Hello,

We are a small machine builder and supply hearing-aid makers, one customer at a time. They still solder microphones, coils and battery contacts by hand. Please design an enclosed gantry cell for micro laser soldering, which sets solder paste on the pads and melts it. We expect about 20 a year. Fixtures differ with every order, so they must be easy to rearrange.

Every point in a field of 300 x 400 mm must get both paste and laser, with 40 mm of vertical travel, moves at 1.4 m/s and placement within 20 µm. Doses run from 60 to 350 nl, out of 5 ml Luer-lock cartridges. Stiff pastes need 19 bar ahead of a 0.25 mm needle, which is 240 N on the piston. We need 20 W at the joint, in a spot no wider than 0.35 mm, with the joint's temperature controlled. Leave 2 kg in hand on the head for customers' tooling.

Work comes loose, six circuits of up to 15 x 9 mm at a time, or in carriers: 120 mm long, up to 10 mm thick, in a 160 mm lane 940 to 965 mm above the floor. They have 5 mm free along both edges and two 4 mm locating holes, 80 mm apart along the lane and 120 mm across. Operators load by hand.

The space is 1,850 mm wide, 1,700 mm deep with the door open, and 2,700 mm high. The floor takes 1,050 kg. There is 400 V three-phase at 5 kVA, and air at 5 bar. Halls run two shifts at 18 to 28 °C. Operators wear no goggles but want to watch, so it must be laser class 1 to EN 60825-1, with stops to EN 60204-1.

Our cost should stay below EUR 95,000 a cell. We mill, turn, cut and bend sheet, weld, print plastics and assemble; suppliers cast, mould, extrude, grind, coat and make circuit boards.

Regards

**Design reasoning**

**1. Two tools set the strokes**

Needle and laser cannot stand in one place. The needle sits 126 mm to the right of the beam and 12 mm in front of it, so a shared field of 300 x 400 mm needs 426 x 412 mm of travel. I take 500 x 500 mm, which gives a shared field of 374 x 488 mm and reaches the service stations. Z gets 45 mm.

Estimated moving masses: bridge 25 kg, carriage 7 kg, tool slide 6 kg, reserve 2 kg. Y therefore moves 40 kg, X 15 kg and Z 8 kg.

**2. The work stands still**

A moving table under fixed tools would sweep about 730 x 810 mm. That fits, but the carrier lane would be cut and the dosing balance would ride along. A moving bridge leaves both alone.

**3. Direct drive on X and Y**

A screw of 20 mm lead would turn at 4,200 rpm for 1.4 m/s. It could, but over two shifts it wears, warms and throws grease above open circuits, and still needs a scale. Iron-core linear motors with tape scales and 0.1 µm read heads have no screw to wear.

- Y: 900 N / 40 kg = 22.5 m/s², so 1.6 m/s takes 71 ms.
- It is rated for 4 A and takes 14 A at peak, which allows peak thrust for (4/14)² = 8% of the time: one full-speed start and stop every 1.7 s.
- X: 500 N / 15 kg = 33 m/s².

**4. One driven side, for the price**

A second Y motor would need its own magnets, scale and drive. I drive only the right side, where a 40 mm aluminium wall carries two size 15 rails 120 mm apart. The price is yaw.

- With the carriage far left, the saddle joint sees 15 x 22.5 x 0.594 + 18 x 22.5 x 0.38 = 354 N m, taking 18 kg for the beam.
- Six M8 screws at 17 kN hold 17 kN x 0.15 x 0.258 m = 658 N m by friction. But a damper stop (section 9) brakes at 1.6² / (2 x 0.02) = 64 m/s², which makes 1,008 N m: friction alone fails. The other 350 N m are taken by the beam's end face, which bears on the saddle, and the dowel 70 mm from that face's edge: 350 / 0.07 = 5 kN.
- About the motor the moment is some 410 N m. Over a block spacing of 175 mm that is about 1.2 kN on each of four blocks, besides the magnets' pull.

The left end rides on one rail. An aluminium bridge on a steel deck grows 11 x 10⁻⁶ x 783 mm x 10 K = 86 µm more than its base, so the left support has a 12 mm neck that bends along X.

The beam is 140 x 60 mm, pocketed from below. Under 147 N at mid-span it sags 147 x 700³ / (48 x 69,000 x 2.2 x 10⁶) = 7 µm. Its twist under tools that hang in front is still to be worked out.

**5. A steel deck on a welded frame**

A 150 mm granite slab would weigh 657 kg against 237 kg for a 20 mm steel deck, and break the mass limit. About 60 mm of granite would add only 26 kg and be stiff, but every thread would need a bonded insert, and the price aim speaks against it. The steel deck has a grid of 77 M5 holes for fixtures. It rests on six shimmed pads, since a weldment is not flat.

**6. One vertical slide for both tools**

Two slides would double the drive. With one, the focus lies 15 mm below the needle's tip, so the idle needle clears the work.

An 8 x 2 mm ball screw gives 2π x 0.11 N m x 0.88 / 2 mm = 304 N against 78 N of weight. It would run back without power, so the motor has a brake: 2π x 0.2 / 0.002 = 628 N.

Customers' tooling goes on the right side of the dispenser, on four blind M4 holes 40 mm apart across and 60 mm in height. At 33 m/s², 2 kg push with 66 N. Taken as a strip held at its ends, a 5 mm wall would bend by 0.15 mm; this one is 10 mm thick and bends by 0.02 mm. The end plates stand 262 mm above the deck, in the way of anything low. Tooling clears them by 11 mm over the full strokes if it keeps to the top 105 mm of the dispenser, reaches no more than 45 mm out from it and doesn't stand behind it. It then also misses the upper Y rail, by 2 mm, with the X damper pressed home.

**7. Paste at 19 bar**

Supply air straight on the piston fails at once: it has 5 bar. A geared servo turns an M6 screw, which pushes a plunger.

- 240 N on a 12.6 mm bore gives 19 bar.
- At 25% screw efficiency it needs 0.15 N m; the gear motor gives 0.5 N m.
- The plunger stands 47 mm from the screw. That puts 11.3 N m on the guide block, which is rated for 36 N m.
- The 14 x 12 mm pusher arm sees 240 x 35 / 336 = 25 MPa.
- 40 mm of feed empties 5 ml; another 25 mm gives room to change the cartridge, once the plunger is drawn out by its knob.

**8. Spot and temperature on one axis**

The 105 µm fibre is imaged by lenses of f 35 and f 100: 0.105 x 100/35 = 0.30 mm. A prism and a dichroic cube fold the beam down, and a pyrometer looks through the cube at the same spot. The source gives 25 W, which allows 20% loss. The cover glass unscrews by hand.

**9. When an axis runs on**

Rubber pads alone are too short for this energy, so hydraulic dampers stop the axes and pads take the last 4 mm.

- Y: ½ x 40 x 1.6² + 900 x 0.02 = 69 J, on 80 J dampers.
- X: ½ x 15 x 1.6² + 500 x 0.012 = 25 J, on 30 J dampers.
- The Y damper's mean 3.5 kN pries at its end plate: 3.5 x 83/28 = 10 kN, nearly all on the upper M8 screw, below its 17 kN preload. The peak force and the plate's own bending aren't checked yet.

**10. No light out, nothing swinging out**

Two hinged leaves would swing about 640 mm into the aisle and break the depth limit, so the door lifts. It weighs about 11 kg, balanced by two 55 N gas springs. Panes are 4 mm laser-protective acrylic; OD 6 turns 25 W into 25 µW. The front and rear lower panels overlap at their seams by 14 mm, and foam, brushes and an upstand close the joints.

Bolts lock the door. Stopping takes 71 ms at peak thrust; torque and power go off after 0.2 s, and only then can the door unlock.

**11. Carriers and loose parts**

The deck lies at 850 mm, which puts the belts at 951.5 mm. A stopper halts the carrier; a lift with two pins presses it under 5 mm lips. At 4 m6 the pins are 4.004 to 4.012 mm thick and would jam in 4 mm holes, so above the lift plate they are 4 g6, and one is relieved to a diamond. Square lips would strike the needle's hub within about 4 mm of them. Both are bevelled back by 5 mm from a 2 mm nose, so the needle can come to 0.5 mm from them, with 0.7 mm of air beside its hub. Loose circuits lie in a nest of six 18 x 12 mm seats, with tweezer reliefs and suction for fumes. A foam wiper, drip cup, test tile and balance serve the needle.

**12. Cables and cabinet**

Eight cables and two earth wires run in the Y chain (R 80); five cables and one earth wire go on through the X chain (R 50). The fibre hangs from the roof in a slit hose of R 50, so it can be changed with its plug on. Electrics sit below the deck behind aprons, cooled by two fans.

**Making, at 20 a year**

- Frame: sawn steel tube, welded, then drilled and tapped so that weld distortion does not move the holes.
- Deck: laser-cut ground plate, drilled, tapped and nickel plated.
- Drive wall, beams, carriage and tool bodies: milled 6061. Castings would need patterns for 20 pieces a year. Pockets get cutter radii.
- Saddle and beam: dowel hole reamed through both when clamped.
- Panels, trays and aprons: laser-cut sheet, some of it bent or fitted with clinch nuts.
- Window frames: one aluminium extrusion, sawn to the welded openings.
- Collimator, lens cell, pulleys: turned.
- Bought: guides, motors, scales, dampers, laser, optics, camera, cylinders, chains.

**Assembly and service**

1. Weld and drill the frame; fit feet, floor pan and electrics.
2. Build the deck with conveyor, side beams and stations; lower it onto its pads and close the aprons.
3. Run the saddle on from the rear, so its blocks bear the magnets' pull. Add the beam, then the rear stop.
4. Run the left beam parallel and tighten its bolts through the bearer.
5. Run on the carriage from the left; add Z unit, dispenser, camera and laser head.
6. Lay chains, cables and hose; erect the hood.
7. Service: the front and rear middle panels come off with four screws each.

**Check against the brief**

- Shared field: met, 374 x 488 mm; vertical travel met for each tool, 45 mm, but both share only 30 mm of height. If the 40 mm is meant for both, Z needs 55 mm; the buyer has to say.
- Speed: met by calculation, 1.6 m/s.
- 20 µm placement: to be tested. From 18 to 28 °C the drive wall, which carries the Y scale, outgrows the deck by up to 11 x 10⁻⁶ x 400 mm x 10 K = 44 µm along the field, and loose circuits have 3 mm of play in their seats. So the camera finds two pads on every circuit and the controller corrects X and Y by them, which costs some cycle time; across a 15 mm circuit 11 x 10⁻⁶ x 15 mm x 10 K = 1.7 µm is left. The camera's offset from the needle drifts too, by 2 µm per K over 86 mm of aluminium. It is taken from a test dot on the tile at each start, at each change of needle and every hour. The beam's offset drifts by 1.8 µm per K over 76 mm, and is taken at the same times from a mark that the laser burns into a card laid on the tile. Needle, laser and camera all reach 374 x 443 mm. The rest is to be tested. The thin deck and one-sided drive are the risks.
- Doses: to be tested. 60 nl is only 0.48 µm of plunger travel, and paste compresses.
- 240 N: met by calculation. Whether the plastic cartridge and its Luer lock hold 19 bar is to be tested.
- Spot: 0.30 mm by calculation, but only in sharp focus. It is touchy: 0.1 mm at the fibre moves the focus 0.8 mm, which adds 0.8 x 8.4/100 = 0.07 mm and misses 0.35 mm. Z must be set to each head's own focus, and the lenses' aberration calculated. 20 W at the joint and temperature control: to be tested.
- 2 kg reserve: met for drives and dampers, and for mounting on the side of the dispenser, in the room given in section 6. Tooling that hangs lower, to reach the work, needs an X stroke up to 70 mm shorter, set in the controller; 500 - 70 - 126 = 304 mm of shared field are left. No damper guards this shorter stroke: if X runs on, such tooling strikes the right pedestal or the end plate. This stays open until the saddle gets a spacer, as long as the cut, for the X damper to strike, and the right X stop and limit sensor move in by as much.
- Fixtures: met, on M5 holes at 50 mm pitch. View: met, through the clear door and transom.
- Loose circuits: met. Carriers: lane met, at 951.5 mm, and 10 mm thick ones pass 6.5 mm below the lips; paste met by calculation up to 0.5 mm from the lips. Their bevel also trims the mouth of the fume slot, whose draught is to be tested, as is the fit of the pins in the carriers' holes. Loading is awkward: hands pass over a 1,120 mm upstand and reach some 600 mm in. Unless the buyer's operators can work so, the sill must come down.
- Size: met, 1,650 x 1,520 x 2,450 mm without the supply cable. Mass: not shown; the estimate, 925 to 1,000 kg, comes within 5% of the limit, so the parts must be summed before release.
- 5 kVA: to be tested. Units take 1.4 kW and both axes at peak 2.2 kW, before motor losses, which are to be added.
- Air at 5 bar: met, the 20 mm lift pushes with 157 N; only the cylinders and the drip cup's ejector use it.
- 18 to 28 °C and two shifts: to be tested, once the life of the guides and of the 8 mm cables at R 50 is calculated.
- Class 1 and stops: to be tested.
- Cost: not costed; the parts list has to be priced first. One Y motor, one tool slide, a steel deck and no castings serve it.

design.py (build123d, millimetres) builds the pieces and their assembly, and ends with product, the parts list, where each made piece names the folder of its shop programs. Part 1 of 6:

FILE: design.py
"""Enclosed gantry cell for micro laser soldering: linear-motor bridge and carriage, ball-screw Z slide, laser head, stereo camera and paste dispenser."""
import functools
import math

from build123d import *


X, Y, Z = Vector(1, 0, 0), Vector(0, 1, 0), Vector(0, 0, 1)
CUT = Mode.SUBTRACT
PITCH = {2: 0.4, 2.5: 0.45, 3: 0.5, 4: 0.7, 5: 0.8, 6: 1, 8: 1.25, 10: 1.5, 20: 2.5}  # ISO 261 coarse
CLEARANCE = {2: 2.4, 2.5: 2.9, 3: 3.4, 4: 4.5, 5: 5.5, 6: 6.6, 8: 9, 10: 11}  # ISO 273 medium
COUNTERBORE = {2: 4.4, 2.5: 5, 3: 6, 4: 7.5, 5: 9.5, 6: 11}
CAP_HEAD = {2: 3.8, 2.5: 4.5, 3: 5.5, 4: 7, 5: 8.5, 6: 10, 8: 13, 10: 16}  # ISO 4762
STANDARD = {"Cap screw": "ISO4762", "Button screw": "ISO7380", "Flat screw": "ISO10642", "Set screw": "ISO4026", "Dowel": "ISO2338",
            "Clinch nut": "CLINCH", "Shim": "peelable shim washer"}
CLINCH = {4: (5.4, 7.9), 5: (6.4, 8.7)}  # shank and body of self-clinching nuts
SHIM_T = 1  # nominal; packed to suit, it takes up what the welded frame is out
FASTENERS = {}  # piece name: the places of its copies


def facing(at, way, along=None):
    """The place at a point whose z axis runs the given way."""
    return Plane(at, x_dir=along, z_dir=way).location


def row(first, pitch, count):
    return [first + k * pitch for k in range(count)]


def about(middle, size):
    return middle - size / 2, middle + size / 2


def grid(xs, ys, zs):
    """Every point with these coordinates; a single number stands for a list of one."""
    xs, ys, zs = (v if isinstance(v, (list, tuple)) else [v] for v in (xs, ys, zs))
    return [(x, y, z) for x in xs for y in ys for z in zs]


class Screws:
    """A pattern of like fasteners, repeated in each of its frames.

    seats: where the heads bear; way: from tip to head; grip: from the seat to the tapped face; sink: depth of the counterbore;
    clinch: the thickness of a sheet that has self-clinching nuts behind it; shim: packing at the end of the grip."""

    def __init__(self, d, length, seats, way, grip, frames, sink=0, kind="Cap screw", clinch=0, shim=False):
        self.d, self.length, self.grip, self.sink, self.kind, self.clinch = d, length, grip, sink, kind, clinch
        self.local = [facing(seat, way) for seat in seats]
        self.places = [frame * at for frame in (frames if isinstance(frames, list) else [frames]) for at in self.local]
        self.names = self.enter(f"{kind} {'' if kind == 'Dowel' else 'M'}{d}x{length}", Pos(0, 0, 0))
        self.nuts = self.enter(f"Clinch nut M{d}", Pos(0, 0, -grip - clinch) * Rot(180, 0, 0)) if clinch else []
        self.shims = self.enter(f"Shim M{d}", Pos(0, 0, -grip)) if shim else []

    def enter(self, name, offset):
        earlier = FASTENERS.setdefault(name, [])
        first = len(earlier) + 1
        earlier += [at * offset for at in self.places]
        return [f"{name}-{first + k}" for k in range(len(self.places))]

    def seen_from(self, frame):
        return self.local if frame is None else [frame.inverse() * at for at in self.places]


# ---------------------------------------------------------------- datums and strokes
FLOOR = Pos(0, 0, 0)
DECK_Z = 850  # height above the floor
DECK = Pos(0, 0, DECK_Z)  # middle of the deck's top face
BRIDGE_Y, BRIDGE_Z, HEAD_X = -175, 265, -100
BRIDGE = DECK * Pos(0, BRIDGE_Y, BRIDGE_Z)  # front edge of the beam, level with the rail seats
HEAD = BRIDGE * Pos(HEAD_X, 0, 0)  # middle of the carriage
Y_RANGE, X_RANGE, Z_RANGE, FEED_RANGE = (-205, 295), (-140, 360), (-35, 10), (-40, 25)
# With Z low the needle reaches the work and the stations; the controller raises Z before X or Y travel.

# ---------------------------------------------------------------- welded frame, drilled and tapped after welding
HALF, FRAME_Z = 720, (100, 2200)
POST_W, POST_D, POST_WALL = 80, 120, 5
INNER_X, INNER_Y = HALF - POST_W, HALF - POST_D
POSTS = [Pos(sx * (HALF - POST_W / 2), sy * (HALF - POST_D / 2), FRAME_Z[0]) for sy in (-1, 1) for sx in (-1, 1)]
TUBE, TUBE_WALL, LIGHT_TUBE, LIGHT_WALL = 80, 5, 40, 4
DECK_W, DECK_D, DECK_T, PAD_W, PAD_T = 1270, 1190, 20, 60, 15
LOW_Z, HIGH_Z = FRAME_Z[0] + TUBE / 2, DECK_Z - DECK_T - SHIM_T - PAD_T - TUBE / 2
LEFT_X, RIGHT_X = -342, 413  # middles of the two rows of pedestals
FOOT_X, FOOT_Y, FOOT_PLATE_T = about(0, 1135), about(0, 1105), 20
ENDS = [Rot(0, 0, 0), Rot(0, 0, 180)]  # front and rear
LOW_RAILS = [end * Pos(0, TUBE / 2 - HALF, LOW_Z) for end in ENDS]
HIGH_RAILS = [end * Pos(0, TUBE / 2 - HALF, HIGH_Z) for end in ENDS]
RUNNER_X = (FOOT_X[0], 0, FOOT_X[1])
RUNNERS = [Pos(x, 0, LOW_Z) for x in RUNNER_X]
BEARERS = [Pos(x, 0, HIGH_Z) for x in (LEFT_X, RIGHT_X)]
PADS = [Pos(p) for p in grid((LEFT_X, RIGHT_X), (-540, 50, 540), HIGH_Z + TUBE / 2)]
FEET = [Pos(p) for p in grid(FOOT_X, FOOT_Y, 0)]
EAVES_Z = FRAME_Z[1] - LIGHT_TUBE
ROOF_RAIL_Y, ROOF_SIDE_X = (-655, HALF - LIGHT_TUBE / 2), about(0, 2 * HALF - LIGHT_TUBE)
ROOF_RAILS = [Pos(0, y, EAVES_Z + LIGHT_TUBE / 2) for y in ROOF_RAIL_Y]
ROOF_SIDES = [Pos(x, 0, EAVES_Z + LIGHT_TUBE / 2) for x in ROOF_SIDE_X]
SILL_Z, THRESHOLD_T, UPSTAND_T, UPSTAND_H = 1094, 6, 3, 20
SILL = Pos(0, TUBE / 2 - HALF, SILL_Z)
PAN_T, PANEL_T, ROOF_T = 3, 1.5, 2
PAN = Pos(0, 0, FRAME_Z[0] + TUBE + PAN_T)
ROOF = Pos(0, 0, FRAME_Z[1])
DECK_SCREWS = Screws(10, 35, [(0, 0, PAD_T + SHIM_T + DECK_T)], Z, DECK_T + SHIM_T, PADS, shim=True)
PAN_SCREWS = Screws(5, 10, grid(RUNNER_X, (-480, 480), 0), Z, PAN_T, PAN, kind="Button screw")
ROOF_SCREWS = Screws(4, 8, grid((-500, 0, 500), ROOF_RAIL_Y, ROOF_T) + grid(ROOF_SIDE_X, (-300, 300), ROOF_T), Z, ROOF_T, ROOF, kind="Button screw")
THRESHOLD_SCREWS = Screws(4, 12, grid((-600, -450, 450, 600), 15, THRESHOLD_T), Z, THRESHOLD_T, SILL, kind="Flat screw")
APRON_LAP, APRON_PLAY, APRON_FOLD_Y = 20, 0.5, HALF - 60  # aprons close the electrical bay all round, at the deck and at the floor pan
SIDE_APRONS, END_APRONS = [level * end for level in (DECK, PAN) for end in ENDS], [DECK * end for end in ENDS]
DECK_APRON_SCREWS, PAN_APRON_SCREWS = (Screws(5, 10, grid((DECK_W - APRON_LAP) / 2, (-450, 0, 450), PANEL_T), Z, PANEL_T, aprons, kind="Button screw", clinch=t)
                                       for aprons, t in ((SIDE_APRONS[:2], 0), (SIDE_APRONS[2:], PAN_T)))
END_APRON_SCREWS = Screws(5, 10, grid((-500, 0, 500), (DECK_D - APRON_LAP) / 2, PANEL_T), Z, PANEL_T, END_APRONS, kind="Button screw")

# ---------------------------------------------------------------- hood
SASH_W, SASH_D, PANE_T, PANE_Y, PANE_EDGE, SASH_PORT, SASH_SCREW_Y = 30, 35, 4, 17, 20, (10, 27.5), 8
WAIST_Z, DOOR_H, GUIDE_BACK, DOOR_PLAY, PANE_PLAY = 1032, 540, 5, 1, 3
SIDE_W, LONG_W = 2 * (INNER_Y - SHIM_T), 2 * (INNER_X - SHIM_T)  # nominal: the bars of windows and door are sawn to the openings as welded
SEAL_Y, SEAL_T = (17, 25), 1.5  # foam tape, squeezed by a third in the joint round each window
WINDOW_H, DOOR_W = EAVES_Z - SHIM_T - WAIST_Z, 2 * (INNER_X - GUIDE_BACK - DOOR_PLAY)
SIDE_WINDOWS = [Rot(0, 0, a) * Pos(0, HALF - SASH_D, WAIST_Z) for a in (90, -90)]
REAR_WINDOW = Pos(0, HALF - SASH_D, WAIST_Z)
TRANSOM = ENDS[1] * Pos(0, HALF - TUBE, EAVES_Z - SHIM_T - DOOR_H)  # fixed pane over the opening
DOOR_Y = -697.5
DOOR = Pos(0, DOOR_Y + SASH_D / 2, FRAME_Z[1] - DOOR_H) * ENDS[1]  # lift door, raised
GUIDE_L = FRAME_Z[1] - SILL_Z - THRESHOLD_T
DOOR_STROKE = GUIDE_L - DOOR_H
DOOR_GUIDES = [Pos(0, DOOR_Y, SILL_Z + THRESHOLD_T) * end * Pos(-INNER_X, 0, 0) for end in ENDS]
STRUT_X, STRUT_D, STRUT_L, STRUT_ROD_L = (-560, 560), 19, 910, 620
STRUTS = [Pos(x, DOOR_Y, FRAME_Z[0] + TUBE) for x in STRUT_X]
STRUT_RODS = [Pos(x, DOOR_Y, FRAME_Z[1] - DOOR_H) for x in STRUT_X]
STRUT_PLUGS = [Pos(x, -DOOR_Y, HIGH_Z + TUBE / 2) for x in STRUT_X]  # in the spare holes of the rear rail


def uprights(window, width, height):
    return [window * Pos(0, 0, height / 2) * Rot(0, a, 0) * Pos(-width / 2, 0, 0) for a in (0, 180)]


def bars(window, height):
    return [window * Rot(0, -90, 0), window * Pos(0, 0, height) * Rot(0, 90, 0)]


def corner_screws(frames, width):
    return Screws(5, 45, grid(0, SASH_PORT[1], about(0, width - 2 * SASH_PORT[0])), -X, SASH_W, frames, kind="Flat screw")


TALL_UPRIGHTS = [at for w in SIDE_WINDOWS for at in uprights(w, SIDE_W, WINDOW_H)] + uprights(REAR_WINDOW, LONG_W, WINDOW_H)
SHORT_UPRIGHTS, DOOR_UPRIGHTS = uprights(TRANSOM, LONG_W, DOOR_H), uprights(DOOR, DOOR_W, DOOR_H)
SIDE_BARS = [at for w in SIDE_WINDOWS for at in bars(w, WINDOW_H)]
LONG_BARS, DOOR_BARS = bars(REAR_WINDOW, WINDOW_H) + bars(TRANSOM, DOOR_H), bars(DOOR, DOOR_H)
SIDE_CORNERS, LONG_CORNERS, DOOR_CORNERS = corner_screws(SIDE_BARS, SIDE_W), corner_screws(LONG_BARS, LONG_W), corner_screws(DOOR_BARS, DOOR_W)
TALL_SCREWS = Screws(5, 40, grid(SASH_W, SASH_SCREW_Y, (-420, 420)), X, SASH_W + SHIM_T, TALL_UPRIGHTS, kind="Button screw", shim=True)
SHORT_SCREWS = Screws(5, 40, grid(SASH_W, SASH_SCREW_Y, (-160, 160)), X, SASH_W + SHIM_T, SHORT_UPRIGHTS, kind="Button screw", shim=True)
GUIDE_SCREWS = Screws(4, 12, grid(GUIDE_BACK, 0, row(50, 500, 3)), X, GUIDE_BACK, DOOR_GUIDES, kind="Flat screw")
DOOR_GAP, BRUSH_W = 5, 10  # behind the door; brushes close it at the threshold and the transom
DOOR_BRUSHES = [Pos(0, DOOR_Y + SASH_D / 2 + DOOR_GAP, SILL_Z + THRESHOLD_T + z - BRUSH_W - 1) for z in (UPSTAND_H, DOOR_H)]
TARGET_X, TARGET_D, TARGET_L, BOLT_D, BOLT_STROKE, SWITCH_FACE = 19.5, 12, 12, 8, 13, -14  # a bolt finds its target only within 1 mm of shut
DOOR_SWITCHES = [facing((sx * INNER_X, DOOR_Y + SASH_D / 2 + DOOR_GAP - SWITCH_FACE, SILL_Z + THRESHOLD_T + DOOR_H / 2), -sx * X, sx * Z) for sx in (-1, 1)]
BOLT = facing((0, SWITCH_FACE, GUIDE_BACK + DOOR_PLAY + TARGET_X), -Y)  # in its switch
DOOR_TARGETS = [at * facing((TARGET_X, 0, 0), -Y) for at in DOOR_UPRIGHTS]
DOOR_SWITCH_SCREWS = Screws(4, 16, grid((-35, 35), 0, 10), Z, 10, DOOR_SWITCHES, sink=30)
WINDOW_STOP_L, WINDOW_STOP_W, WINDOW_STOP_T = 42, 24, 8
WINDOW_STOPS = [facing((sx * (HALF - SASH_D - WINDOW_STOP_L / 2), INNER_Y, 1120), -Y, sx * X) for sx in (-1, 1)]  # the side windows go in against them
WINDOW_STOP_SCREWS = Screws(5, 16, grid((-5, 11), 0, WINDOW_STOP_T), Z, WINDOW_STOP_T, WINDOW_STOPS)
HANDLE_SPAN = 300
HANDLE = DOOR * facing((0, SASH_D, 10), Y, X)
HANDLE_SCREWS = Screws(5, 45, grid(about(0, HANDLE_SPAN), 0, -SASH_D), -Z, SASH_D, HANDLE, kind="Flat screw")
PANEL_H, PANEL_SEAM, PANEL_END, PANEL_R = 960, 325, HALF - 8, 3
PANEL_LAP, JOGGLE, JOGGLE_ANGLE = 15, PANEL_T + 0.5, 10  # the middle panels lap over the outer ones, so that no laser light leaves by the seams
PANEL_ROWS = (LOW_Z - FRAME_Z[0], HIGH_Z - FRAME_Z[0])
MIDDLE_PANELS = [end * Pos(0, -HALF - PANEL_T / 2, FRAME_Z[0]) for end in ENDS]
OUTER_PANELS = [panel * end for panel in MIDDLE_PANELS for end in ENDS]
SIDE_PANELS = [Rot(0, 0, -90) * panel for panel in MIDDLE_PANELS]
MIDDLE_PANEL_SCREWS = Screws(5, 10, grid((-300, 300), -PANEL_T / 2, PANEL_ROWS), -Y, PANEL_T, MIDDLE_PANELS, kind="Button screw")
OUTER_PANEL_SCREWS = Screws(5, 10, grid((-610, -350, 350, 610), -PANEL_T / 2, PANEL_ROWS), -Y, PANEL_T, MIDDLE_PANELS, kind="Button screw")
SIDE_PANEL_SCREWS = Screws(5, 10, grid(about(0, 2 * HALF - POST_D), -PANEL_T / 2, row(100, 400, 3)), -Y, PANEL_T, SIDE_PANELS, kind="Button screw")
TOWER, HANGERS, HANGER_DROP, HOSE_SAG = ROOF * Pos(560, -540, ROOF_T), [ROOF * Pos(40, y, 0) for y in (20, -460)], 48, 230
TOWER_SCREWS = Screws(4, 10, grid((-28, 28), 0, 5), Z, 5, TOWER, clinch=ROOF_T)
HANGER_SCREWS = Screws(4, 10, grid((-28, 28), 0, -5), -Z, 5, HANGERS, clinch=ROOF_T)
CONSOLE_W, CONSOLE_D, CONSOLE_H, CONSOLE_EAR, SCREEN = 205, 55, 330, 10, (150, 210, 195)  # screen: width, height, middle
CONSOLE = Pos(HALF, -HALF - CONSOLE_EAR, 1250)
BUTTONS = [facing((x, 0, 48), -Y) for x in row(CONSOLE_W / 2 - 55, 55, 3)]
CONSOLE_PORT, POST_PORT = CONSOLE * facing((8, 36, 95), X), facing((HALF - POST_W / 2, -INNER_Y, 690), Y)  # its leads run down inside the post
CONSOLE_SCREWS = Screws(5, 16, grid(-POST_W / 2, 0, row(30, 90, 4)), -Y, CONSOLE_EAR, CONSOLE)
CONSOLE_LID_SCREWS = Screws(4, 10, grid((7, CONSOLE_W - 7), CONSOLE_D + PANEL_T, (7, CONSOLE_H - 7)), Y, PANEL_T, CONSOLE)

# ---------------------------------------------------------------- electrics in the base
PLATE_W, PLATE_T, PLATE_FLANGE, PLATE_H = 960, 3, 45, HIGH_Z - LOW_Z - TUBE - PAN_T - SHIM_T
CONTROL_PLATE = PAN * Pos(0, -380, 0)
PLATE_FOOT_SCREWS = Screws(5, 10, grid((-400, 400), 28, PLATE_T), Z, PLATE_T, CONTROL_PLATE, kind="Button screw", clinch=PAN_T)
PLATE_TOP_SCREWS = Screws(5, 10, grid((LEFT_X, RIGHT_X), 28, PLATE_H - PLATE_T), -Z, PLATE_T + SHIM_T, CONTROL_PLATE, kind="Button screw", shim=True)
UNIT_EAR = 3
UNITS = {  # width, length, height over the mounting face; place
    "Servo drive": ((70, 200, 170), [CONTROL_PLATE * facing((x, 0, 390), -Y, X) for x in (-400, -300)]),
    "Axis controller": ((110, 160, 60), [CONTROL_PLATE * facing((-170, 0, 390), -Y, X)]),
    "Power supply": ((85, 125, 130), [CONTROL_PLATE * facing((-20, 0, 390), -Y, X)]),
    "Safety relay": ((45, 100, 115), [CONTROL_PLATE * facing((110, 0, 390), -Y, X)]),
    "Contactor": ((45, 80, 90), [CONTROL_PLATE * facing((x, 0, 140), -Y, X) for x in (-200, -110)]),
    "Breaker block": ((160, 90, 75), [CONTROL_PLATE * facing((70, 0, 140), -Y, X)]),
    "Mains filter": ((60, 190, 70), [CONTROL_PLATE * facing((300, 0, 400), -Y, X)]),
    "Air unit": ((90, 170, 70), [CONTROL_PLATE * facing((300, 0, 140), -Y, X)]),  # lowest, so that it drains onto nothing
    "Laser source": ((440, 400, 175), [PAN * Pos(290, 230, 0)]),
    "Process computer": ((430, 400, 175), [PAN * Pos(-290, -80, 0)]),
    "Fume extractor": ((300, 300, 420), [PAN * Pos(-250, 360, 0)]),
}
UNIT_SCREWS = {name: Screws(5, 10, grid(about(0, w - 40) if w > 200 else 0, about(0, length + 20), UNIT_EAR), Z, UNIT_EAR, places, kind="Button screw",
                            clinch=PLATE_T)
               for name, ((w, length, _), places) in UNITS.items()}
SWITCH_AT, INLET_AT, AIR_AT, EXHAUST_AT = ((x, -PANEL_T / 2, z) for x, z in ((-220, 540), (-220, 150), (-140, 150), (250, 250)))
FAN_SIZE, FAN_T, FAN_HOLES, FAN_AT = 180, 50, about(0, 153), grid((-20, 180), PANEL_T / 2, 480)  # 400 m3/h through the grilles carry off 1 kW at 8 K
FANS = [MIDDLE_PANELS[1] * facing(at, Y, X) for at in FAN_AT]
MAIN_SWITCH, INLET, AIR_INLET, EXHAUST = (MIDDLE_PANELS[1] * facing(at, -Y, X) for at in (SWITCH_AT, INLET_AT, AIR_AT, EXHAUST_AT))
FAN_SCREWS = Screws(4, 10, grid(FAN_HOLES, FAN_HOLES, -PANEL_T), -Z, PANEL_T, FANS)
FUME_D = 38  # suction hose
DECK_PORTS = {"front left": (-430, -540, 50), "rear left": (-441, 460, 50), "fumes": (-20, 20, 50), "table": (-140, -340, FUME_D + 2),
              "right": (312, -525, 30), "air": (-286, -265, 30), "conveyor": (230, 170, 30), "drain": (136, -366, 30), "lift": (-110, -70, 30),
              "door": (-590, -550, 30), "fibre": (590, -550, 30), "rear post": (590, 550, 30)}
LUG_T = 0.8
EARTH_SCREWS = Screws(5, 8, [(RIGHT_X, -200, HIGH_Z - TUBE / 2 - LUG_T), (330, -140, DECK_Z - DECK_T - LUG_T)], -Z, LUG_T, FLOOR, kind="Button screw")  # frame, deck
PANEL_EARTH_SCREW = Screws(5, 6, [(-220, PANEL_T / 2 + LUG_T, 450)], Y, LUG_T, MIDDLE_PANELS[1], kind="Button screw", clinch=PANEL_T)
EARTH_POINTS = EARTH_SCREWS.places + PANEL_EARTH_SCREW.places

# ---------------------------------------------------------------- profile rails (size 15 and miniature size 12) and linear motors
RAIL_W, RAIL_H, RAIL_PITCH, RAIL_SEAT = 15, 15, 60, 9.7
BLOCK_L, BLOCK_W, BLOCK_H, BLOCK_HOLES = 61, 34, 28, about(0, 26)
MINI_W, MINI_H, MINI_PITCH, MINI_SEAT = 12, 8, 25, 3.5
MINI_BLOCK_L, MINI_BLOCK_W, MINI_BLOCK_H, MINI_HOLES = 35, 27, 13, (about(0, 15), about(0, 20))
TRACK_L, TRACK_W, TRACK_BACK, TRACK_H, POLE_PITCH, AIR_GAP = 96, 50, 4.5, 8, 12, 0.8
COIL_H, COIL_ROWS, Y_COIL_L, X_COIL_L = 20 - AIR_GAP, about(0, 34), 268, 170
BUFFER_T, SCALE_L, SCALE_W, SCALE_T = 8, 580, 8, 0.2
READER_L, READER_W, READER_H, READER_GAP, READER_HOLES = 44, 16, 14, 1, about(0, 28)
SENSOR_L, SENSOR_W, SENSOR_T, SENSOR_SPOT, LIMIT_PAST = 46, 10, 6, 19, 1
# The drives brake X and Y to a halt within their strokes. An axis that runs on trips its limit sensor and is stopped by a damper; the green buffers
# take the last 4 mm. The dampers are sized for full speed and payload, with the motor still at peak thrust.
Y_DAMPER, X_DAMPER, DAMPER_PITCH, DAMPER_NUT_H = (20, 75, 20), (14, 67, 12), 1.5, 6  # thread, length of the body, stroke
Y_OVERRUN, X_OVERRUN = (damper[2] - BUFFER_T / 2 for damper in (Y_DAMPER, X_DAMPER))


def rail_screws(d, length, holes, pitch, grip, frames):
    return Screws(d, length, grid(row(-pitch * (holes - 1) / 2, pitch, holes), 0, grip), Z, grip, frames, sink=6)


def block_screws(length, grip, frames, sink=0):
    return Screws(4, length, grid(BLOCK_HOLES, BLOCK_HOLES, BLOCK_H + grip), Z, grip, frames, sink)


# ---------------------------------------------------------------- Y axis, from the deck's datum
PEDESTAL_Y, PEDESTAL_L, PEDESTAL_BOLTS = (-342, 238), 286, about(0, 190)
SIDE_Y = (PEDESTAL_Y[0] - PEDESTAL_L / 2, PEDESTAL_Y[1] + PEDESTAL_L / 2)
LEFT_W, LEFT_PEDESTAL_H, LEFT_TOP = 42, 134, 185
RIGHT_W, RIGHT_PEDESTAL_H = 136, 125
WALL_X, WALL_T, WALL_TOP, END_T, END_X, END_TOP = 441, 40, 285, 12, 380, 262
WALL_Y = (SIDE_Y[0] + END_T, 418)  # it runs on behind its rails to carry the rear damper
LEFT_PEDESTALS = [DECK * Pos(LEFT_X, y, 0) for y in PEDESTAL_Y]
RIGHT_PEDESTALS = [DECK * Pos(RIGHT_X, y, 0) for y in PEDESTAL_Y]
LEFT_BOLTS = Screws(10, 180, grid(0, PEDESTAL_BOLTS, -DECK_T), -Z, DECK_T + LEFT_PEDESTAL_H, LEFT_PEDESTALS)
RIGHT_BOLTS = Screws(10, 160, grid(WALL_X + WALL_T / 2 - RIGHT_X, PEDESTAL_BOLTS, -DECK_T), -Z, DECK_T + RIGHT_PEDESTAL_H, RIGHT_PEDESTALS)
# The drive wall is dowelled and is the master. The left beam is run in parallel with the bridge, and its bolts are then tightened through the bearer.
PEDESTAL_DOWELS = Screws(8, 16, grid(0, about(0, 260), 0), Z, 0, LEFT_PEDESTALS + RIGHT_PEDESTALS, kind="Dowel")
WALL_DOWELS = Screws(8, 16, [(WALL_X + WALL_T / 2 - RIGHT_X, 0, RIGHT_PEDESTAL_H)], Z, 0, RIGHT_PEDESTALS, kind="Dowel")


def on_wall(y, z, out=0):
    return DECK * facing((WALL_X - out, y, z), -X, Y)


Y_RAIL_L, Y_RAIL_Z, Y_TRACK_Z, Y_STOP_Z = 820, (152, 272), 196, 238
SADDLE_Y, Y_BLOCK_Y, LEFT_BLOCK_Y, Y_COIL_Y, STRIKER_Y = (-40, 245), (15, 190), -43, 102, (24, 68)  # from the bridge's datum
Y_RAILS = [on_wall(-45, z) for z in Y_RAIL_Z] + [DECK * facing((LEFT_X, SIDE_Y[0] + Y_RAIL_L / 2, LEFT_TOP), Z, Y)]
Y_BLOCKS = [on_wall(BRIDGE_Y + y, z) for y in Y_BLOCK_Y for z in Y_RAIL_Z]
LEFT_BLOCK = DECK * facing((LEFT_X, BRIDGE_Y + LEFT_BLOCK_Y, LEFT_TOP), Z, Y)
Y_MID = BRIDGE_Y + sum(Y_RANGE) / 2
Y_TRACKS = [on_wall(y, Y_TRACK_Z) for y in row(Y_MID + Y_COIL_Y - 3.5 * TRACK_L, TRACK_L, 8)]
Y_COIL = on_wall(BRIDGE_Y + Y_COIL_Y, Y_TRACK_Z, BLOCK_H)
Y_STOP = (60, 26, 25)
Y_STOPS = [on_wall(BRIDGE_Y + STRIKER_Y[0] + Y_RANGE[0] - Y_OVERRUN, Y_STOP_Z) * ENDS[1],
           on_wall(BRIDGE_Y + STRIKER_Y[1] + Y_RANGE[1] + Y_OVERRUN, Y_STOP_Z)]
Y_DAMPER_X, Y_DAMPER_Z = 398, 245
Y_DAMPERS = [DECK * facing((Y_DAMPER_X, BRIDGE_Y + face + end, Y_DAMPER_Z), way) for face, end, way in zip(SADDLE_Y, Y_RANGE, (Y, -Y))]  # at their tips
Y_DAMPER_NUTS = [DECK * facing((Y_DAMPER_X, y, Y_DAMPER_Z), way) * Pos(0, 0, -END_T) for y, way in zip(WALL_Y, (Y, -Y))]
Y_READER_X, Y_READER_Y, READER_ARM_Y, READER_ARM_T = WALL_X + 10, 55, (20, 50, 153), 9
Y_SCALE = DECK * facing((Y_READER_X, Y_MID + Y_READER_Y, WALL_TOP), Z, Y)
Y_READER = DECK * facing((Y_READER_X, BRIDGE_Y + Y_READER_Y, WALL_TOP + READER_GAP), Z, Y)
Y_SENSORS = [DECK * facing((WALL_X + 25, BRIDGE_Y + vane + end, WALL_TOP), Z, way) * Pos(-SENSOR_SPOT - LIMIT_PAST, 0, 0)
             for vane, end, way in zip(READER_ARM_Y[::2], Y_RANGE, (Y, -Y))]
END_PLATES = [DECK * Pos(0, y, 0) for y in (SIDE_Y[0], WALL_Y[1])]
END_SCREW_X, END_ROWS = WALL_X + 12, (143, 248)
FRONT_END_SCREWS = Screws(8, 30, grid(END_SCREW_X, 0, END_ROWS), -Y, END_T, END_PLATES[0])
REAR_END_SCREWS = Screws(8, 30, grid(END_SCREW_X, END_T, END_ROWS), Y, END_T, END_PLATES[1])
STRAP_T = 1.5
STRAP_SCREWS = Screws(5, 10, [(398, -STRAP_T, 156), (367, -STRAP_T, 116)], -Y, STRAP_T, END_PLATES[0], kind="Button screw")
TERMINAL_BOX = END_PLATES[0] * facing((446, 0, 194), -Y, X)
TERMINAL_SCREWS = Screws(4, 12, [(-20, 36, 4), (-20, -36, 4)], Z, 4, TERMINAL_BOX)
LEDGE_W, LEDGE_T, LEDGE_L = 45, 3, 730
LEDGE = DECK * Pos(WALL_X + WALL_T, 0, WALL_TOP - 6)
LEDGE_SCREWS = Screws(5, 12, grid(LEDGE_T, (-300, 0, 300), -22), X, LEDGE_T, LEDGE)
POST_CLIP_X, POST_CLIP_Z = INNER_X + 17, (1252, 1540, 1828)
CLIPS = [LEDGE * Pos(30, y, 0) for y in row(-345, 98, 6)] + [facing((POST_CLIP_X, INNER_Y, z), -Y, X) for z in POST_CLIP_Z]
Y_RAIL_SCREWS = rail_screws(4, 16, 14, RAIL_PITCH, RAIL_SEAT, Y_RAILS)
Y_STOP_SCREWS = Screws(6, 30, grid((BUFFER_T + 15, BUFFER_T + 45), 0, 18), Z, 18, Y_STOPS, sink=7)

# ---------------------------------------------------------------- bridge, from its own datum
BEAM_X, BEAM_D, BEAM_H, BEAM_NECK, BEAM_STEP_X, BEAM_TONGUE, SHOULDER_H = (-412, 365), 140, 60, 32, (-318, 338), 30, 3
X_RAIL_L, X_RAIL_X, X_RAIL_Y, X_TRACK_Y, RIDGE_H, X_STOP_Y = 700, -15, (11, 128), 83, 22, 44
SADDLE_X, SADDLE_Z, SADDLE_WEB, SADDLE_RIB = (344, WALL_X - BLOCK_H), (-132, 35), 8, 32
BRACE_FOOT_Z, BRACE_ANGLE, BRACE_W, BRACE_T = -22, 53, 71, 6
BRACE = BRIDGE * Pos(BEAM_X[1], sum(SADDLE_Y) / 2, BRACE_FOOT_Z) * Rot(0, -BRACE_ANGLE, 0)
X_RAILS = [BRIDGE * Pos(X_RAIL_X, y, 0) for y in X_RAIL_Y]
X_TRACKS = [BRIDGE * Pos(x, X_TRACK_Y, RIDGE_H) for x in row(-3 * TRACK_L, TRACK_L, 7)]
LUG_X, X_STOP_W, X_STOP_H, X_STOP_L = (-26, -18), 22, 37, (68, 34)
X_STOPS = [HEAD * Pos(LUG_X[0] + X_RANGE[0] - X_OVERRUN, X_STOP_Y, SHOULDER_H) * ENDS[1],
           HEAD * Pos(LUG_X[1] + X_RANGE[1] + X_OVERRUN, X_STOP_Y, SHOULDER_H)]  # each is set out by the overrun
X_MID, SLIDE_HALF = HEAD_X + sum(X_RANGE) / 2, 70
X_VANES = (-81, SLIDE_HALF)  # the edges of the Z plate that trip the limit sensors
X_SCALE_Z = -9
X_SCALE = BRIDGE * facing((X_MID, BEAM_D, X_SCALE_Z), Y, X)
X_SENSORS = [HEAD * facing((vane + end + side * LIMIT_PAST - SENSOR_SPOT, 0, -19), -Y, X) for vane, end, side in zip(X_VANES, X_RANGE, (-1, 1))]
X_DAMPER_Y, X_DAMPER_Z, ANVIL_T, ANVIL_W = (39, 19), -73, 20, 38  # the X dampers ride under the beam, between an anvil and the saddle
X_DAMPERS = [BRIDGE * facing((face - end, y, X_DAMPER_Z), way)
             for face, end, y, way in zip((BEAM_STEP_X[0] + ANVIL_T, SADDLE_X[0]), X_RANGE, X_DAMPER_Y, (-X, X))]
ANVIL = BRIDGE * facing((BEAM_STEP_X[0] + ANVIL_T / 2, X_DAMPER_Y[0], -BEAM_H), -Z, X)
ANVIL_SCREWS = Screws(6, 30, grid(0, (-11, 11), ANVIL_T), Z, ANVIL_T, ANVIL)
ANVIL_DOWEL = Screws(6, 16, [(0, 0, 0)], Z, 0, ANVIL, kind="Dowel")
STRIP_T, STRIP_Z, STRIP_Y = 3, (-12, 3), X_RAIL_Y[0] - RAIL_W / 2
X_END_T = 8
SUPPORT_Y, SUPPORT_Z = (-68, 75), (LEFT_TOP + BLOCK_H - BRIDGE_Z, -BEAM_NECK)
X_RAIL_SCREWS = rail_screws(4, 16, 12, RAIL_PITCH, RAIL_SEAT, X_RAILS)
Y_TRACK_SCREWS, X_TRACK_SCREWS = (Screws(3, 10, [(-24, -21.5, TRACK_BACK), (24, 21.5, TRACK_BACK)], Z, TRACK_BACK, tracks) for tracks in (Y_TRACKS, X_TRACKS))
Y_BLOCK_SCREWS = block_screws(12, SADDLE_WEB, Y_BLOCKS)
LEFT_BLOCK_SCREWS = block_screws(16, 12, LEFT_BLOCK, sink=8)
Y_COIL_SCREWS = Screws(4, 16, grid((-55, 0, 55), COIL_ROWS, SADDLE_WEB), Z, SADDLE_WEB, Y_COIL, sink=40)
STRIKER = BRIDGE * facing((SADDLE_X[1], sum(STRIKER_Y) / 2, Y_STOP_Z - BRIDGE_Z), X, Y)
STRIKER_SCREWS = Screws(6, 25, grid((-12, 12), 0, 15), Z, 15, STRIKER, sink=8)
READER_ARM_SCREWS = Screws(3, 14, grid(SADDLE_X[1] - SADDLE_WEB, (65, 138), 22), -X, SADDLE_WEB, BRIDGE)
Y_READER_SCREWS = Screws(3, 10, grid(READER_HOLES, 0, READER_H + 5), Z, 5, Y_READER, sink=4)
LAP_X = 354  # six M8 at 17 kN hold 650 N m by friction, against 360 N m of yaw at peak thrust; the beam's end face bears on the saddle and squares it
BEAM_SCREWS = Screws(8, 45, grid(LAP_X, row(11, 16, 3) + row(BEAM_D - 11, -16, 3), BEAM_TONGUE - BEAM_H), Z, BEAM_TONGUE, BRIDGE)
BEAM_DOWELS = Screws(8, 16, [(LAP_X, BEAM_D / 2, -BEAM_H)], Z, 0, BRIDGE, kind="Dowel")  # drilled and reamed through both, with the end face clamped home
BRACE_SCREWS = Screws(4, 10, grid((16, 46), (-122, 122), 2) + grid(7, (-50, 50), 2), Z, 2, BRACE, sink=4)
SUPPORT_SCREWS = Screws(5, 20, grid(about(LEFT_X, 22), (45, 65), SUPPORT_Z[1] - 12), -Z, 12, BRIDGE, sink=8)
STRIP_SCREWS = Screws(3, 8, grid(row(-305, RAIL_PITCH, 11), STRIP_Y - STRIP_T, -6), -Y, STRIP_T, BRIDGE, kind="Button screw")
X_END_SCREWS = Screws(4, 16, grid(BEAM_STEP_X[1] + X_END_T, (58, 82), -12), X, X_END_T, BRIDGE)
X_STOP_SCREWS = [Screws(6, 40, grid((BUFFER_T + 10, BUFFER_T + length - 10), 0, 30), Z, 30, stop, sink=7) for stop, length in zip(X_STOPS, X_STOP_L)]


# ---------------------------------------------------------------- energy chains
class Chain:
    """An energy chain in its own frame: the fixed pin at the origin, the lower run along +x, the moving pin 2 R above it."""

    def __init__(self, name, frame, links, pitch, width, height, radius, end, way, moving_sheet=0):
        self.name, self.frame, self.links, self.pitch, self.width, self.height, self.radius = name, frame, links, pitch, width, height, radius
        self.end, self.way = end, way  # x of the moving pin as drawn, and how the axis moves it
        self.places = [frame * Pos(x, 0, z) * Rot(0, -a, 0) for (x, z), a in zip(self.pins(0), self.headings(0))]
        self.fixed = frame * Pos(-pitch, 0, 0)
        self.moving = frame * Pos(end, 0, 2 * radius) * Rot(0, 180, 0)
        self.bodies = [f"{name} link {k + 1}" for k in range(links)]
        foot = CHAIN_FOOT - CHAIN_LIFT - height / 2
        self.fixed_screws, self.moving_screws = (Screws(4, 10, grid(x, about(0, width / 2), foot), Z, CHAIN_FOOT, at, kind="Flat screw", clinch=sheet)
                                                 for x, at, sheet in ((pitch / 4, self.fixed, SHEET_T), (3 * pitch / 4, self.moving, moving_sheet)))

    def course(self, bend, run):
        """The point that lies so far along the chain's middle line, if the bend starts at x = bend."""
        turn = min(max((run - bend) / self.radius, 0), math.pi)
        return min(run, bend) + self.radius * math.sin(turn) - max(run - bend - math.pi * self.radius, 0), self.radius * (1 - math.cos(turn))

    def laid(self, bend):
        pins, run = [(0, 0)], 0
        for _ in range(self.links):
            run = solve(lambda s: math.dist(self.course(bend, s), pins[-1]) - self.pitch, run, run + 2 * self.pitch)
            pins.append(self.course(bend, run))
        return pins

    def pins(self, travel):
        return self.laid(solve(lambda bend: self.laid(bend)[-1][0] - self.end - self.way * travel, 0, self.links * self.pitch))

    def headings(self, travel):
        pins = self.pins(travel)
        return [math.degrees(math.atan2(abs(b[1] - a[1]), b[0] - a[0])) for a, b in zip(pins, pins[1:])]

    @functools.cache
    def kinks(self, travel):
        headings = self.headings(travel)
        return [b - a for a, b in zip([0] + headings, headings)]


def solve(rising, low, high):
    """Where a rising function passes zero."""
    for _ in range(32):
        middle = (low + high) / 2
        low, high = (middle, high) if rising(middle) < 0 else (low, middle)
    return low


CHAIN_LIFT, CHAIN_FOOT, CHAIN_CHEEK, SHEET_T = 0.5, 4, 6, 2
TRAY_X, TRAY_Y, TRAY_Z, TRAY_LEG_X, TRAY_LIP, TRAY_FOOT = (-514, -367), (-466, 380), 190, -490, 20, 30
Y_CHAIN_X, Y_CHAIN_H, X_CHAIN_Y, X_CHAIN_H, X_TRAY_Z, X_TRAY_X, X_TRAY_D = -461, 32, 197, 22, -71, (-310, 325), 100
Y_CHAIN = Chain("Y chain", DECK * facing((Y_CHAIN_X, -70, TRAY_Z + CHAIN_LIFT + Y_CHAIN_H / 2), Z, -Y), 12, 47, 92, Y_CHAIN_H, 80, 80, -1, SHEET_T)
X_CHAIN = Chain("X chain", BRIDGE * Pos(5, X_CHAIN_Y, X_TRAY_Z + CHAIN_LIFT + X_CHAIN_H / 2), 12, 36, 56, X_CHAIN_H, 50, HEAD_X - 5, 1)
BOX_X, BOX_Y, BOX_FOOT, BOX_LIP, BOX_BACK_Z = (-515, -398), (-3, 85), 28, 16, (8, 92)
BOX_TOP = TRAY_Z + 2 * (CHAIN_LIFT + Y_CHAIN.radius) + Y_CHAIN_H + SHEET_T - BRIDGE_Z
BOX_PLUG_AT = (BOX_X[1], X_STOP_Y, 34)
DUCT_X, DUCT_Y, DUCT_W, DUCT_H, DUCT_L = -397, -447, 30, 40, 700
CABLE_TIE = DECK * Pos(-403, -498, 184) * Rot(-43, 9, 0)
DUCT = DECK * Pos(DUCT_X, DUCT_Y, TRAY_Z)
TRAY_SCREWS = Screws(5, 10, grid((TRAY_LEG_X + 20, TRAY_X[1] - 20), (TRAY_Y[0] - 18, TRAY_Y[1] + 18), SHEET_T), Z, SHEET_T, DECK, kind="Button screw")
POST_DUCT = facing((INNER_X + 27, -INNER_Y, 1950), Y, X)
DUCT_SCREWS, POST_DUCT_SCREWS = (Screws(4, 6, grid(0, row(50, 300, 3), 1.5), Z, 1.5, at, kind="Button screw", clinch=t) for at,
                                 t in ((DUCT, SHEET_T), (POST_DUCT, 0)))
BOX_SCREWS = Screws(5, 10, grid(BOX_X[1] + 17, (12, 72), SHEET_T), Z, SHEET_T, BRIDGE, kind="Button screw")
X_TRAY_SCREWS = Screws(4, 10, grid(row(-255, 180, 4), BEAM_D + SHEET_T, -42), Y, SHEET_T, BRIDGE)

# ---------------------------------------------------------------- carriage and Z drive, from the carriage's datum
CARRIAGE_W, CARRIAGE_Y, CARRIAGE_TOP = 214, (-9, 148), 65
TUNNEL_Z = RIDGE_H + TRACK_H + AIR_GAP + COIL_H
X_BLOCKS = [HEAD * Pos(x, y, 0) for x in (30, -76) for y in X_RAIL_Y]  # they stay on their rails with a damper pressed home
X_COIL = HEAD * Pos(-X_MID, X_TRACK_Y, TUNNEL_Z)
X_READER = HEAD * facing((0, BEAM_D + READER_GAP, X_SCALE_Z), Y, X)
ARM_W, ARM_T, ARM_LEG_Y = 66, 7, BEAM_D + READER_GAP + READER_H
Z_FACE, Z_RAIL_X, Z_RAIL_L, Z_BOTTOM, Z_PLATE_TOP = -19, (-56, 56), 220, -75, 147
Z_RAILS = [HEAD * facing((x, Z_FACE, Z_BOTTOM + Z_RAIL_L / 2), -Y, Z) for x in Z_RAIL_X]
Z_BLOCKS = [HEAD * facing((x, Z_FACE, z), -Y, Z) for z in (48, -20) for x in Z_RAIL_X]
SPINDLE = HEAD * Pos(-25, -37, 0)  # the ball screw's axis
SPINDLE_BACK, SPINDLE_LEAD, MOUNT_W, MOUNT_Z, NUT_Z, NUT_D = 18, 2, 30, (42, 97), (-12, 4), 14
BEARING_D, BEARING_BORE, BEARING_W, CAP_T, MOTOR_PILOT = 17, 6, 6, 4, 14  # size 706 angular contact pair
BEARING_PROUD = 0.2  # so that the cap bears on the outer rings, whatever the depth of their seat
AXIS_EARTH_SCREWS = Screws(5, 8, [(0, 0, LUG_T)], Z, LUG_T, [BRIDGE * facing((362, SADDLE_Y[1], -100), Y, -X), HEAD * facing((-92, 98, CARRIAGE_TOP), Z, Y)],
                           kind="Button screw")
X_BLOCK_SCREWS = block_screws(16, 12, X_BLOCKS, sink=25)
X_COIL_SCREWS = Screws(4, 16, grid((-60, 0, 60), COIL_ROWS, 10), Z, 10, X_COIL, sink=5)
ARM_SCREWS = Screws(4, 16, grid((-20, 20), 130, CARRIAGE_TOP + ARM_T), Z, ARM_T, HEAD)
X_READER_SCREWS = Screws(3, 12, grid(READER_HOLES, 0, READER_H + ARM_T), Z, ARM_T, X_READER)
Z_PLATE_SCREWS = Screws(5, 20, grid((-99, 30, 99), Z_FACE, (38, 56)), -Y, 10, HEAD)
Z_PLATE_DOWELS = Screws(5, 12, grid((-76, 76), CARRIAGE_Y[0], 47), -Y, 0, HEAD, kind="Dowel")
DAMPER_BLOCK_X, DAMPER_BLOCK_W, DAMPER_FIXING_Z = 13, 40, -68
X_DAMPER_NUTS = [HEAD * facing((x, y, X_DAMPER_Z), way, Y) for x, y, way in zip(about(DAMPER_BLOCK_X, DAMPER_BLOCK_W), X_DAMPER_Y, (X, -X))]
DAMPER_BLOCK_SCREWS = Screws(6, 20, grid(about(DAMPER_BLOCK_X, 26), Z_FACE, DAMPER_FIXING_Z), -Y, 10, HEAD)
DAMPER_BLOCK_DOWEL = Screws(6, 16, [(DAMPER_BLOCK_X, CARRIAGE_Y[0], DAMPER_FIXING_Z)], Y, 0, HEAD, kind="Dowel")
Z_RAIL_SCREWS = rail_screws(3, 8, 9, MINI_PITCH, MINI_SEAT, Z_RAILS)
MOUNT_SCREWS = Screws(4, 12, grid((-8, 8), SPINDLE_BACK + 5, (64, 82)), Y, 5, SPINDLE, sink=5)
CAP_SCREWS = Screws(2.5, 10, grid((-10, 10), (-10, 10), MOUNT_Z[0] - CAP_T), -Z, CAP_T + BEARING_PROUD, SPINDLE)
MOTOR_SCREWS = Screws(2.5, 10, grid((-11.5, 11.5), (-11.5, 11.5), MOUNT_Z[1] + 5), Z, 5, SPINDLE)
NUT_SCREWS = Screws(3, 10, grid((-10.5, 10.5), 0, NUT_Z[0] - 4), -Z, 4, SPINDLE)
Z_STOP_PINS = Screws(8, 16, grid(0, SPINDLE_BACK, (NUT_Z[0] + Z_RANGE[0] - 4, NUT_Z[1] + Z_RANGE[1] + 4)), -Y, 0, SPINDLE, kind="Dowel")
Z_SENSOR = HEAD * facing((-3, Z_FACE, NUT_Z[1] + Z_RANGE[1] - 2 + SENSOR_SPOT), -Y, -Z)
SENSORS = [*Y_SENSORS, *X_SENSORS, Z_SENSOR]
SENSOR_SCREWS = Screws(3, 8, grid((-16, 4), 0, 3), Z, 3, SENSORS, sink=3)
SOCKET_BOX_W, SOCKET_BOX_D, SOCKET_BOX_H, SOCKET_WALL, SOCKET_FLOOR, LID_T = 88, 52, 48, 4, 5, 4
SOCKET_BOX = HEAD * Pos(35, -4, Z_PLATE_TOP)
LARGE_SOCKETS = [facing(p, -Y) for p in grid(row(-25.5, 17, 4), -SOCKET_BOX_D / 2, 20)]
SMALL_SOCKETS = [facing(p, -Y) for p in grid(row(-28, 14, 5), -SOCKET_BOX_D / 2, 40)]
BOX_PORT_X, BOX_PORT_Z = (-24, 0, 24), 32
BOARD_W, BOARD_D, BOARD_T, BOARD_R, BOARD_HOLES, SPACER_H = 76, 40, 1.6, 6, (about(0, 66), (0, 14)), 6
BOARD_PLUGS = {"J1": (-27, 15.5), "J2": (17.5, 14), "J3": (-16, -13), "J4": (-2, -13), "J5": (11, -13), "J6": (22, -12)}
BOARD = SOCKET_BOX * Pos(0, 0, SOCKET_FLOOR + SPACER_H)
SPACERS = [BOARD * Pos(p) for p in grid(*BOARD_HOLES, -SPACER_H)]
SOCKET_BOX_SCREWS = Screws(4, 12, grid((-28, 0, 30), -10, SOCKET_FLOOR), Z, SOCKET_FLOOR, SOCKET_BOX, kind="Button screw")
BOARD_SCREWS = Screws(3, 12, grid(*BOARD_HOLES, BOARD_T), Z, BOARD_T + SPACER_H, BOARD)
LID = SOCKET_BOX * Pos(0, 0, SOCKET_BOX_H)
LID_SCREWS = Screws(3, 10, grid(about(0, SOCKET_BOX_W - 7), about(0, SOCKET_BOX_D - 9), LID_T), Z, LID_T, LID, kind="Button screw")
HOSE_D, HOSE_POST_H, CLAMP_W, CLAMP_D, CLAMP_H = 27, 28, 22, 44, 19
HOSE_POST = LID * Pos(-35, 0, LID_T)
CLAMP_YAW = 60
HOSE = HOSE_POST * Pos(0, 0, HOSE_POST_H + CLAMP_H)  # on the hose's axis
CLAMP = HOSE * Rot(0, 0, CLAMP_YAW)
HOSE_DOWN = [(-27, -39, 9), (-103, -118, -19), (-110, -126, -60)]  # the ends of its bends, none tighter than the fibre's R 50
HOSE_UP = [(21, 57, -21), (36, 87, -47), (102, 175, 6), (108, 218, 265)]
HOSE_POST_SCREWS = Screws(3, 35, grid(6, (-7, 7), 3 - CLAMP_H), Z, HOSE_POST_H + 3, CLAMP, sink=CLAMP_H - 3)
CLAMP_SCREWS = Screws(3, 20, grid(0, (-18, 18), 14), Z, 14, CLAMP, sink=5)

# ---------------------------------------------------------------- tools on the Z slide, from the carriage's datum
SLIDE_Y, SLIDE_SHOULDER = (-64, -53), 70
CAMERA_X, CAMERA_Z, CAMERA_WALL, CAMERA_PORT = (-20, 51), (-92, 140), 8, (0, -85, 86)
LASER_PLATE_Y, LASER_PLATE_LEFT = (-105, -95), -129
LASER_X, LASER_Z, LASER_FRONT, LASER_WALL, LASER_CORNER = (-82, 17), (-35, 97), -155, 7, 39
OPTIC_Y, LENS_X, COLLIMATOR_X, OPTIC, OPTIC_Z, LENS_D = -130, -46, -111, 20, -8, 12.7
# f 35 makes the fibre's light an 8.4 mm beam, which f 100 brings to a spot of 0.3 mm, 15 mm below the tip of the needle.
FOCAL_LENGTH, FIBRE_FOCUS, PRISM_POCKET = 100, 32.5, OPTIC + 4.5  # the fibre ends just inside the collimating lens's back focus, measured from its flat
MIRROR_BLOCK_Z, MIRROR_BLOCK_FRONT, BARREL_THREAD, COLLIMATOR_THREAD, COLLIMATOR_H = (-25, 17), -150, 16, 18, 77
COLLIMATOR_D, COLLIMATOR_RINGS, COLLIMATOR_LENS, COLLIMATOR_BORE, APERTURE, LASER_CHAMFER = 35, (9, 22), 33.5, 60, 11, 2
MIRROR_BLOCK_GAP = 0.1  # to the housing: each is placed by its own dowels
LENS_MOUNT_D, LENS_MOUNT_H, CENTRING = 14, 6, 0.3  # three screws shift the collimating lens, and the spot by 0.85 mm each way, onto the pyrometer's aim
CELL_T, CELL_LENS, CELL_GLASS, GLASS_THREAD, GLASS_PITCH = 7, 0, -2, 22, 0.75  # the cover glass unscrews by hand
COLLIMATOR = HEAD * Pos(COLLIMATOR_X, OPTIC_Y, MIRROR_BLOCK_Z[1])
LENS_CELL = HEAD * Pos(LENS_X, OPTIC_Y, LASER_Z[0])
PYROMETER = HEAD * Pos(LENS_X, OPTIC_Y, LASER_Z[1])
DATA_X = -6
DATA_SOCKET = HEAD * Pos(DATA_X, OPTIC_Y, LASER_Z[1])
FLANGE_D, FLANGE_T, FLANGE_PILOT, FLANGE_AT = 41, 10, 12, (32, LASER_PLATE_Y[0], 116)
FLANGE = HEAD * facing(FLANGE_AT, -Y, Z)
DISPENSER_X, DISPENSER_W, DISPENSER_WALL, DISPENSER_FRONT, DISPENSER_Z = 80, 54, 5, -130, (-100, 148)
DISPENSER = HEAD * Pos(DISPENSER_X, 0, 0)
TOOLING_WALL, TOOLING_HOLES = 10, grid(DISPENSER_W / 2, about(-97, 40), (55, 115))  # customers' tooling goes on the dispenser's right side

FEED_Y, NEEDLE_Y, PUSHER_Z, PUSHER_ARM_T, HOLDER_Z, CARTRIDGE_D, CARTRIDGE_Z, NEEDLE_TIP, PISTON_Z = -95, -142, (12, 42), 12, (-96, -60), 15, (-90,
        -12), -120, -37
FEED_AXIS, NEEDLE_AXIS = DISPENSER * Pos(0, FEED_Y, 0), DISPENSER * Pos(0, NEEDLE_Y, 0)
THERMOMETER_AT, LEAD_HOLE, LEAD_HOLE_D = (-14, NEEDLE_Y, -82), (-16, DISPENSER_FRONT, -20), 4
LEAD_EXIT = (DISPENSER_X - 19, SLIDE_Y[0], 110)  # the thermometer's lead leaves through the Z slide
FEED_RAIL_L, FEED_MOTOR_L, FEED_NUT_D, PLUNGER_D, PUSHER_ARM_W, KNOB_THREAD, KNOB_D, KNOB_H = 120, 70, 10, 4.6, 14, 8, 14, 10
# The cartridge is changed by hand: with the ram at the top, unscrew the needle, draw out the plunger by its knob, slacken the collar screw and lift it out.
FEED_RAIL, FEED_BLOCK = (DISPENSER * facing((0, SLIDE_Y[0], z), -Y, Z) for z in (20, sum(PUSHER_Z) / 2))
Z_BLOCK_SCREWS = Screws(3, 25, grid(*MINI_HOLES, MINI_BLOCK_H + 22), Z, 22, Z_BLOCKS, sink=10)
PUSHER_SCREWS = Screws(3, 25, grid(MINI_HOLES[1], MINI_HOLES[1], MINI_BLOCK_H + 22), Z, 22, FEED_BLOCK, sink=12)
NUT_BLOCK_SCREWS = Screws(4, 12, grid((-9, 9), -22, sum(NUT_Z) / 2 + 3), -Y, 6, SPINDLE, sink=5)
FEED_RAIL_SCREWS = rail_screws(3, 8, 5, MINI_PITCH, MINI_SEAT, FEED_RAIL)
CAMERA_HOUSING_SCREWS = Screws(4, 12, grid((0, 30), SLIDE_Y[0] - 6, (-55, 78)), -Y, 6, HEAD)
CAMERA_SCREWS = Screws(3, 12, grid(23, LASER_PLATE_Y[0] + 3, row(-40, 39, 4)), -Y, 7, HEAD, sink=3)
CAMERA_LOCK = Screws(6, 16, [(4, LASER_PLATE_Y[0], -70)], -Y, 10, HEAD, kind="Button screw")
FLANGE_SCREWS = Screws(3, 25, [(12 * math.cos(a), 12 * math.sin(a), 8) for a in row(0, math.pi / 3, 6)], Z, 18, FLANGE, sink=2)
LASER_PLATE_SCREWS = Screws(3, 16, grid(CAMERA_X[1] - CAMERA_WALL / 2, LASER_PLATE_Y[0], (-86, -74)), -Y, 10, HEAD)
LASER_SCREWS = Screws(3, 12, [(x, LASER_PLATE_Y[1] - 3.5, z) for x, z in ((-76, 88), (11, 91), (-75, -27), (-28, -27))], Y, 6.5, HEAD, sink=3.5)
MIRROR_SCREWS = Screws(3, 30, grid(about(COLLIMATOR_X + 1, 28), MIRROR_BLOCK_FRONT + 22, 11), -Y, 23, HEAD, sink=22)
OPTIC_DOWELS = Screws(3, 10, [(x, LASER_PLATE_Y[0], z) for x, z in ((-30, 93.5), (-64, -27), (-91, -16))], -Y, 0, HEAD, kind="Dowel")
CUBE_PIN = Screws(5, 12, [(LENS_X + OPTIC / 2 + 2.5, OPTIC_Y - OPTIC / 2, OPTIC_Z)], Y, 0, HEAD, kind="Dowel")
CENTRING_SCREWS = Screws(3, 10, [(LENS_MOUNT_D / 2 + 10, 0, COLLIMATOR_LENS - LENS_MOUNT_H / 2)], X, LENS_MOUNT_D / 2 + 10 - COLLIMATOR_D / 2,
                         [COLLIMATOR * Rot(0, 0, a) for a in row(60, 120, 3)], kind="Set screw")
PYROMETER_NUT_H = 3
DATA_SCREWS = Screws(3, 8, grid((-11, 11), (-11, 11), 4), Z, 4, DATA_SOCKET, kind="Button screw")
DISPENSER_SCREWS = Screws(4, 40, grid((-20, 20), SLIDE_Y[0] - 33, 138) + grid(0, SLIDE_Y[0] - 33, -50), -Y, 33, DISPENSER, sink=33)
DISPENSER_DOWELS = Screws(5, 12, grid((-16, 16), SLIDE_Y[0], -50), -Y, 0, DISPENSER, kind="Dowel")
FEED_MOTOR_SCREWS = Screws(3, 25, grid((-8, 8), (-18, 18), DISPENSER_Z[1] + 19), Z, 19, FEED_AXIS)
HOLDER_SCREWS = Screws(2.5, 30, grid((-10.5, 10.5), DISPENSER_FRONT - 24, (-91, -68)), -Y, 24, DISPENSER)
COLLAR_D, COLLAR_SCREW_Z, COLLAR_SCREW_L = 23, HOLDER_Z[1] + 8, 6
DISPENSER_FACE_SCREWS = Screws(3, 8, [(x, DISPENSER_FRONT, z) for x, z in ((-23, -63), (-23, -77), (20, -86))], -Y, 0, DISPENSER, kind="Button screw")

# ---------------------------------------------------------------- work plate, service stations and conveyor
DECK_GRID = [at for at in grid(row(-290, 50, 13), row(-490, 50, 6), 0) if at[:2] != DECK_PORTS["table"][:2]]  # M5
TABLE, CLEANER, CUP_STAND, GAUGE, BALANCE = (DECK * Pos(x, y, 0) for x, y in (DECK_PORTS["table"][:2], (10, -315), (100, -315), (192, -312), (210, -405)))
TABLE_H, WORK_PLATE_T, NEST_T, NEST_PITCH, CLEANER_H, WIPER_Z, CUP_STAND_H, GAUGE_H = 97, 8, 15, 30, 105, 55, 75, 115
WORK_PLATE = TABLE * Pos(0, 0, TABLE_H)
NEST = WORK_PLATE * Pos(51, 38, WORK_PLATE_T)
WIPER_Y, WIPER_W, WIPER_D, WIPER_H, WIPER_LIP = -27, 25, 40, 69, 7
KNOB_AT = (20, -54, 99)
TABLE_D, CUP_STAND_D = 146, 68
TABLE_FACE_SCREWS = Screws(4, 8, grid((-80, 88), -TABLE_D / 2, 65), -Y, 0, TABLE, kind="Button screw")
CLEANER_FACE_SCREWS = Screws(3, 4, grid(row(-14, 11, 3), *KNOB_AT[1:]), -Y, 0, CLEANER, kind="Button screw")
CUP_STAND_FACE_SCREWS = Screws(4, 8, [(-9, -CUP_STAND_D / 2, 69), (-2, 2 - CUP_STAND_D / 2, 39)], -Y, 0, CUP_STAND, kind="Button screw")
TABLE_SCREWS = Screws(5, 20, grid((-50, 50), (-50, 50), 12), Z, 12, TABLE)
WORK_PLATE_SCREWS = Screws(4, 10, grid((-78, 78), (-66, 66), 3.5), Z, 3.5, WORK_PLATE, sink=4.5)
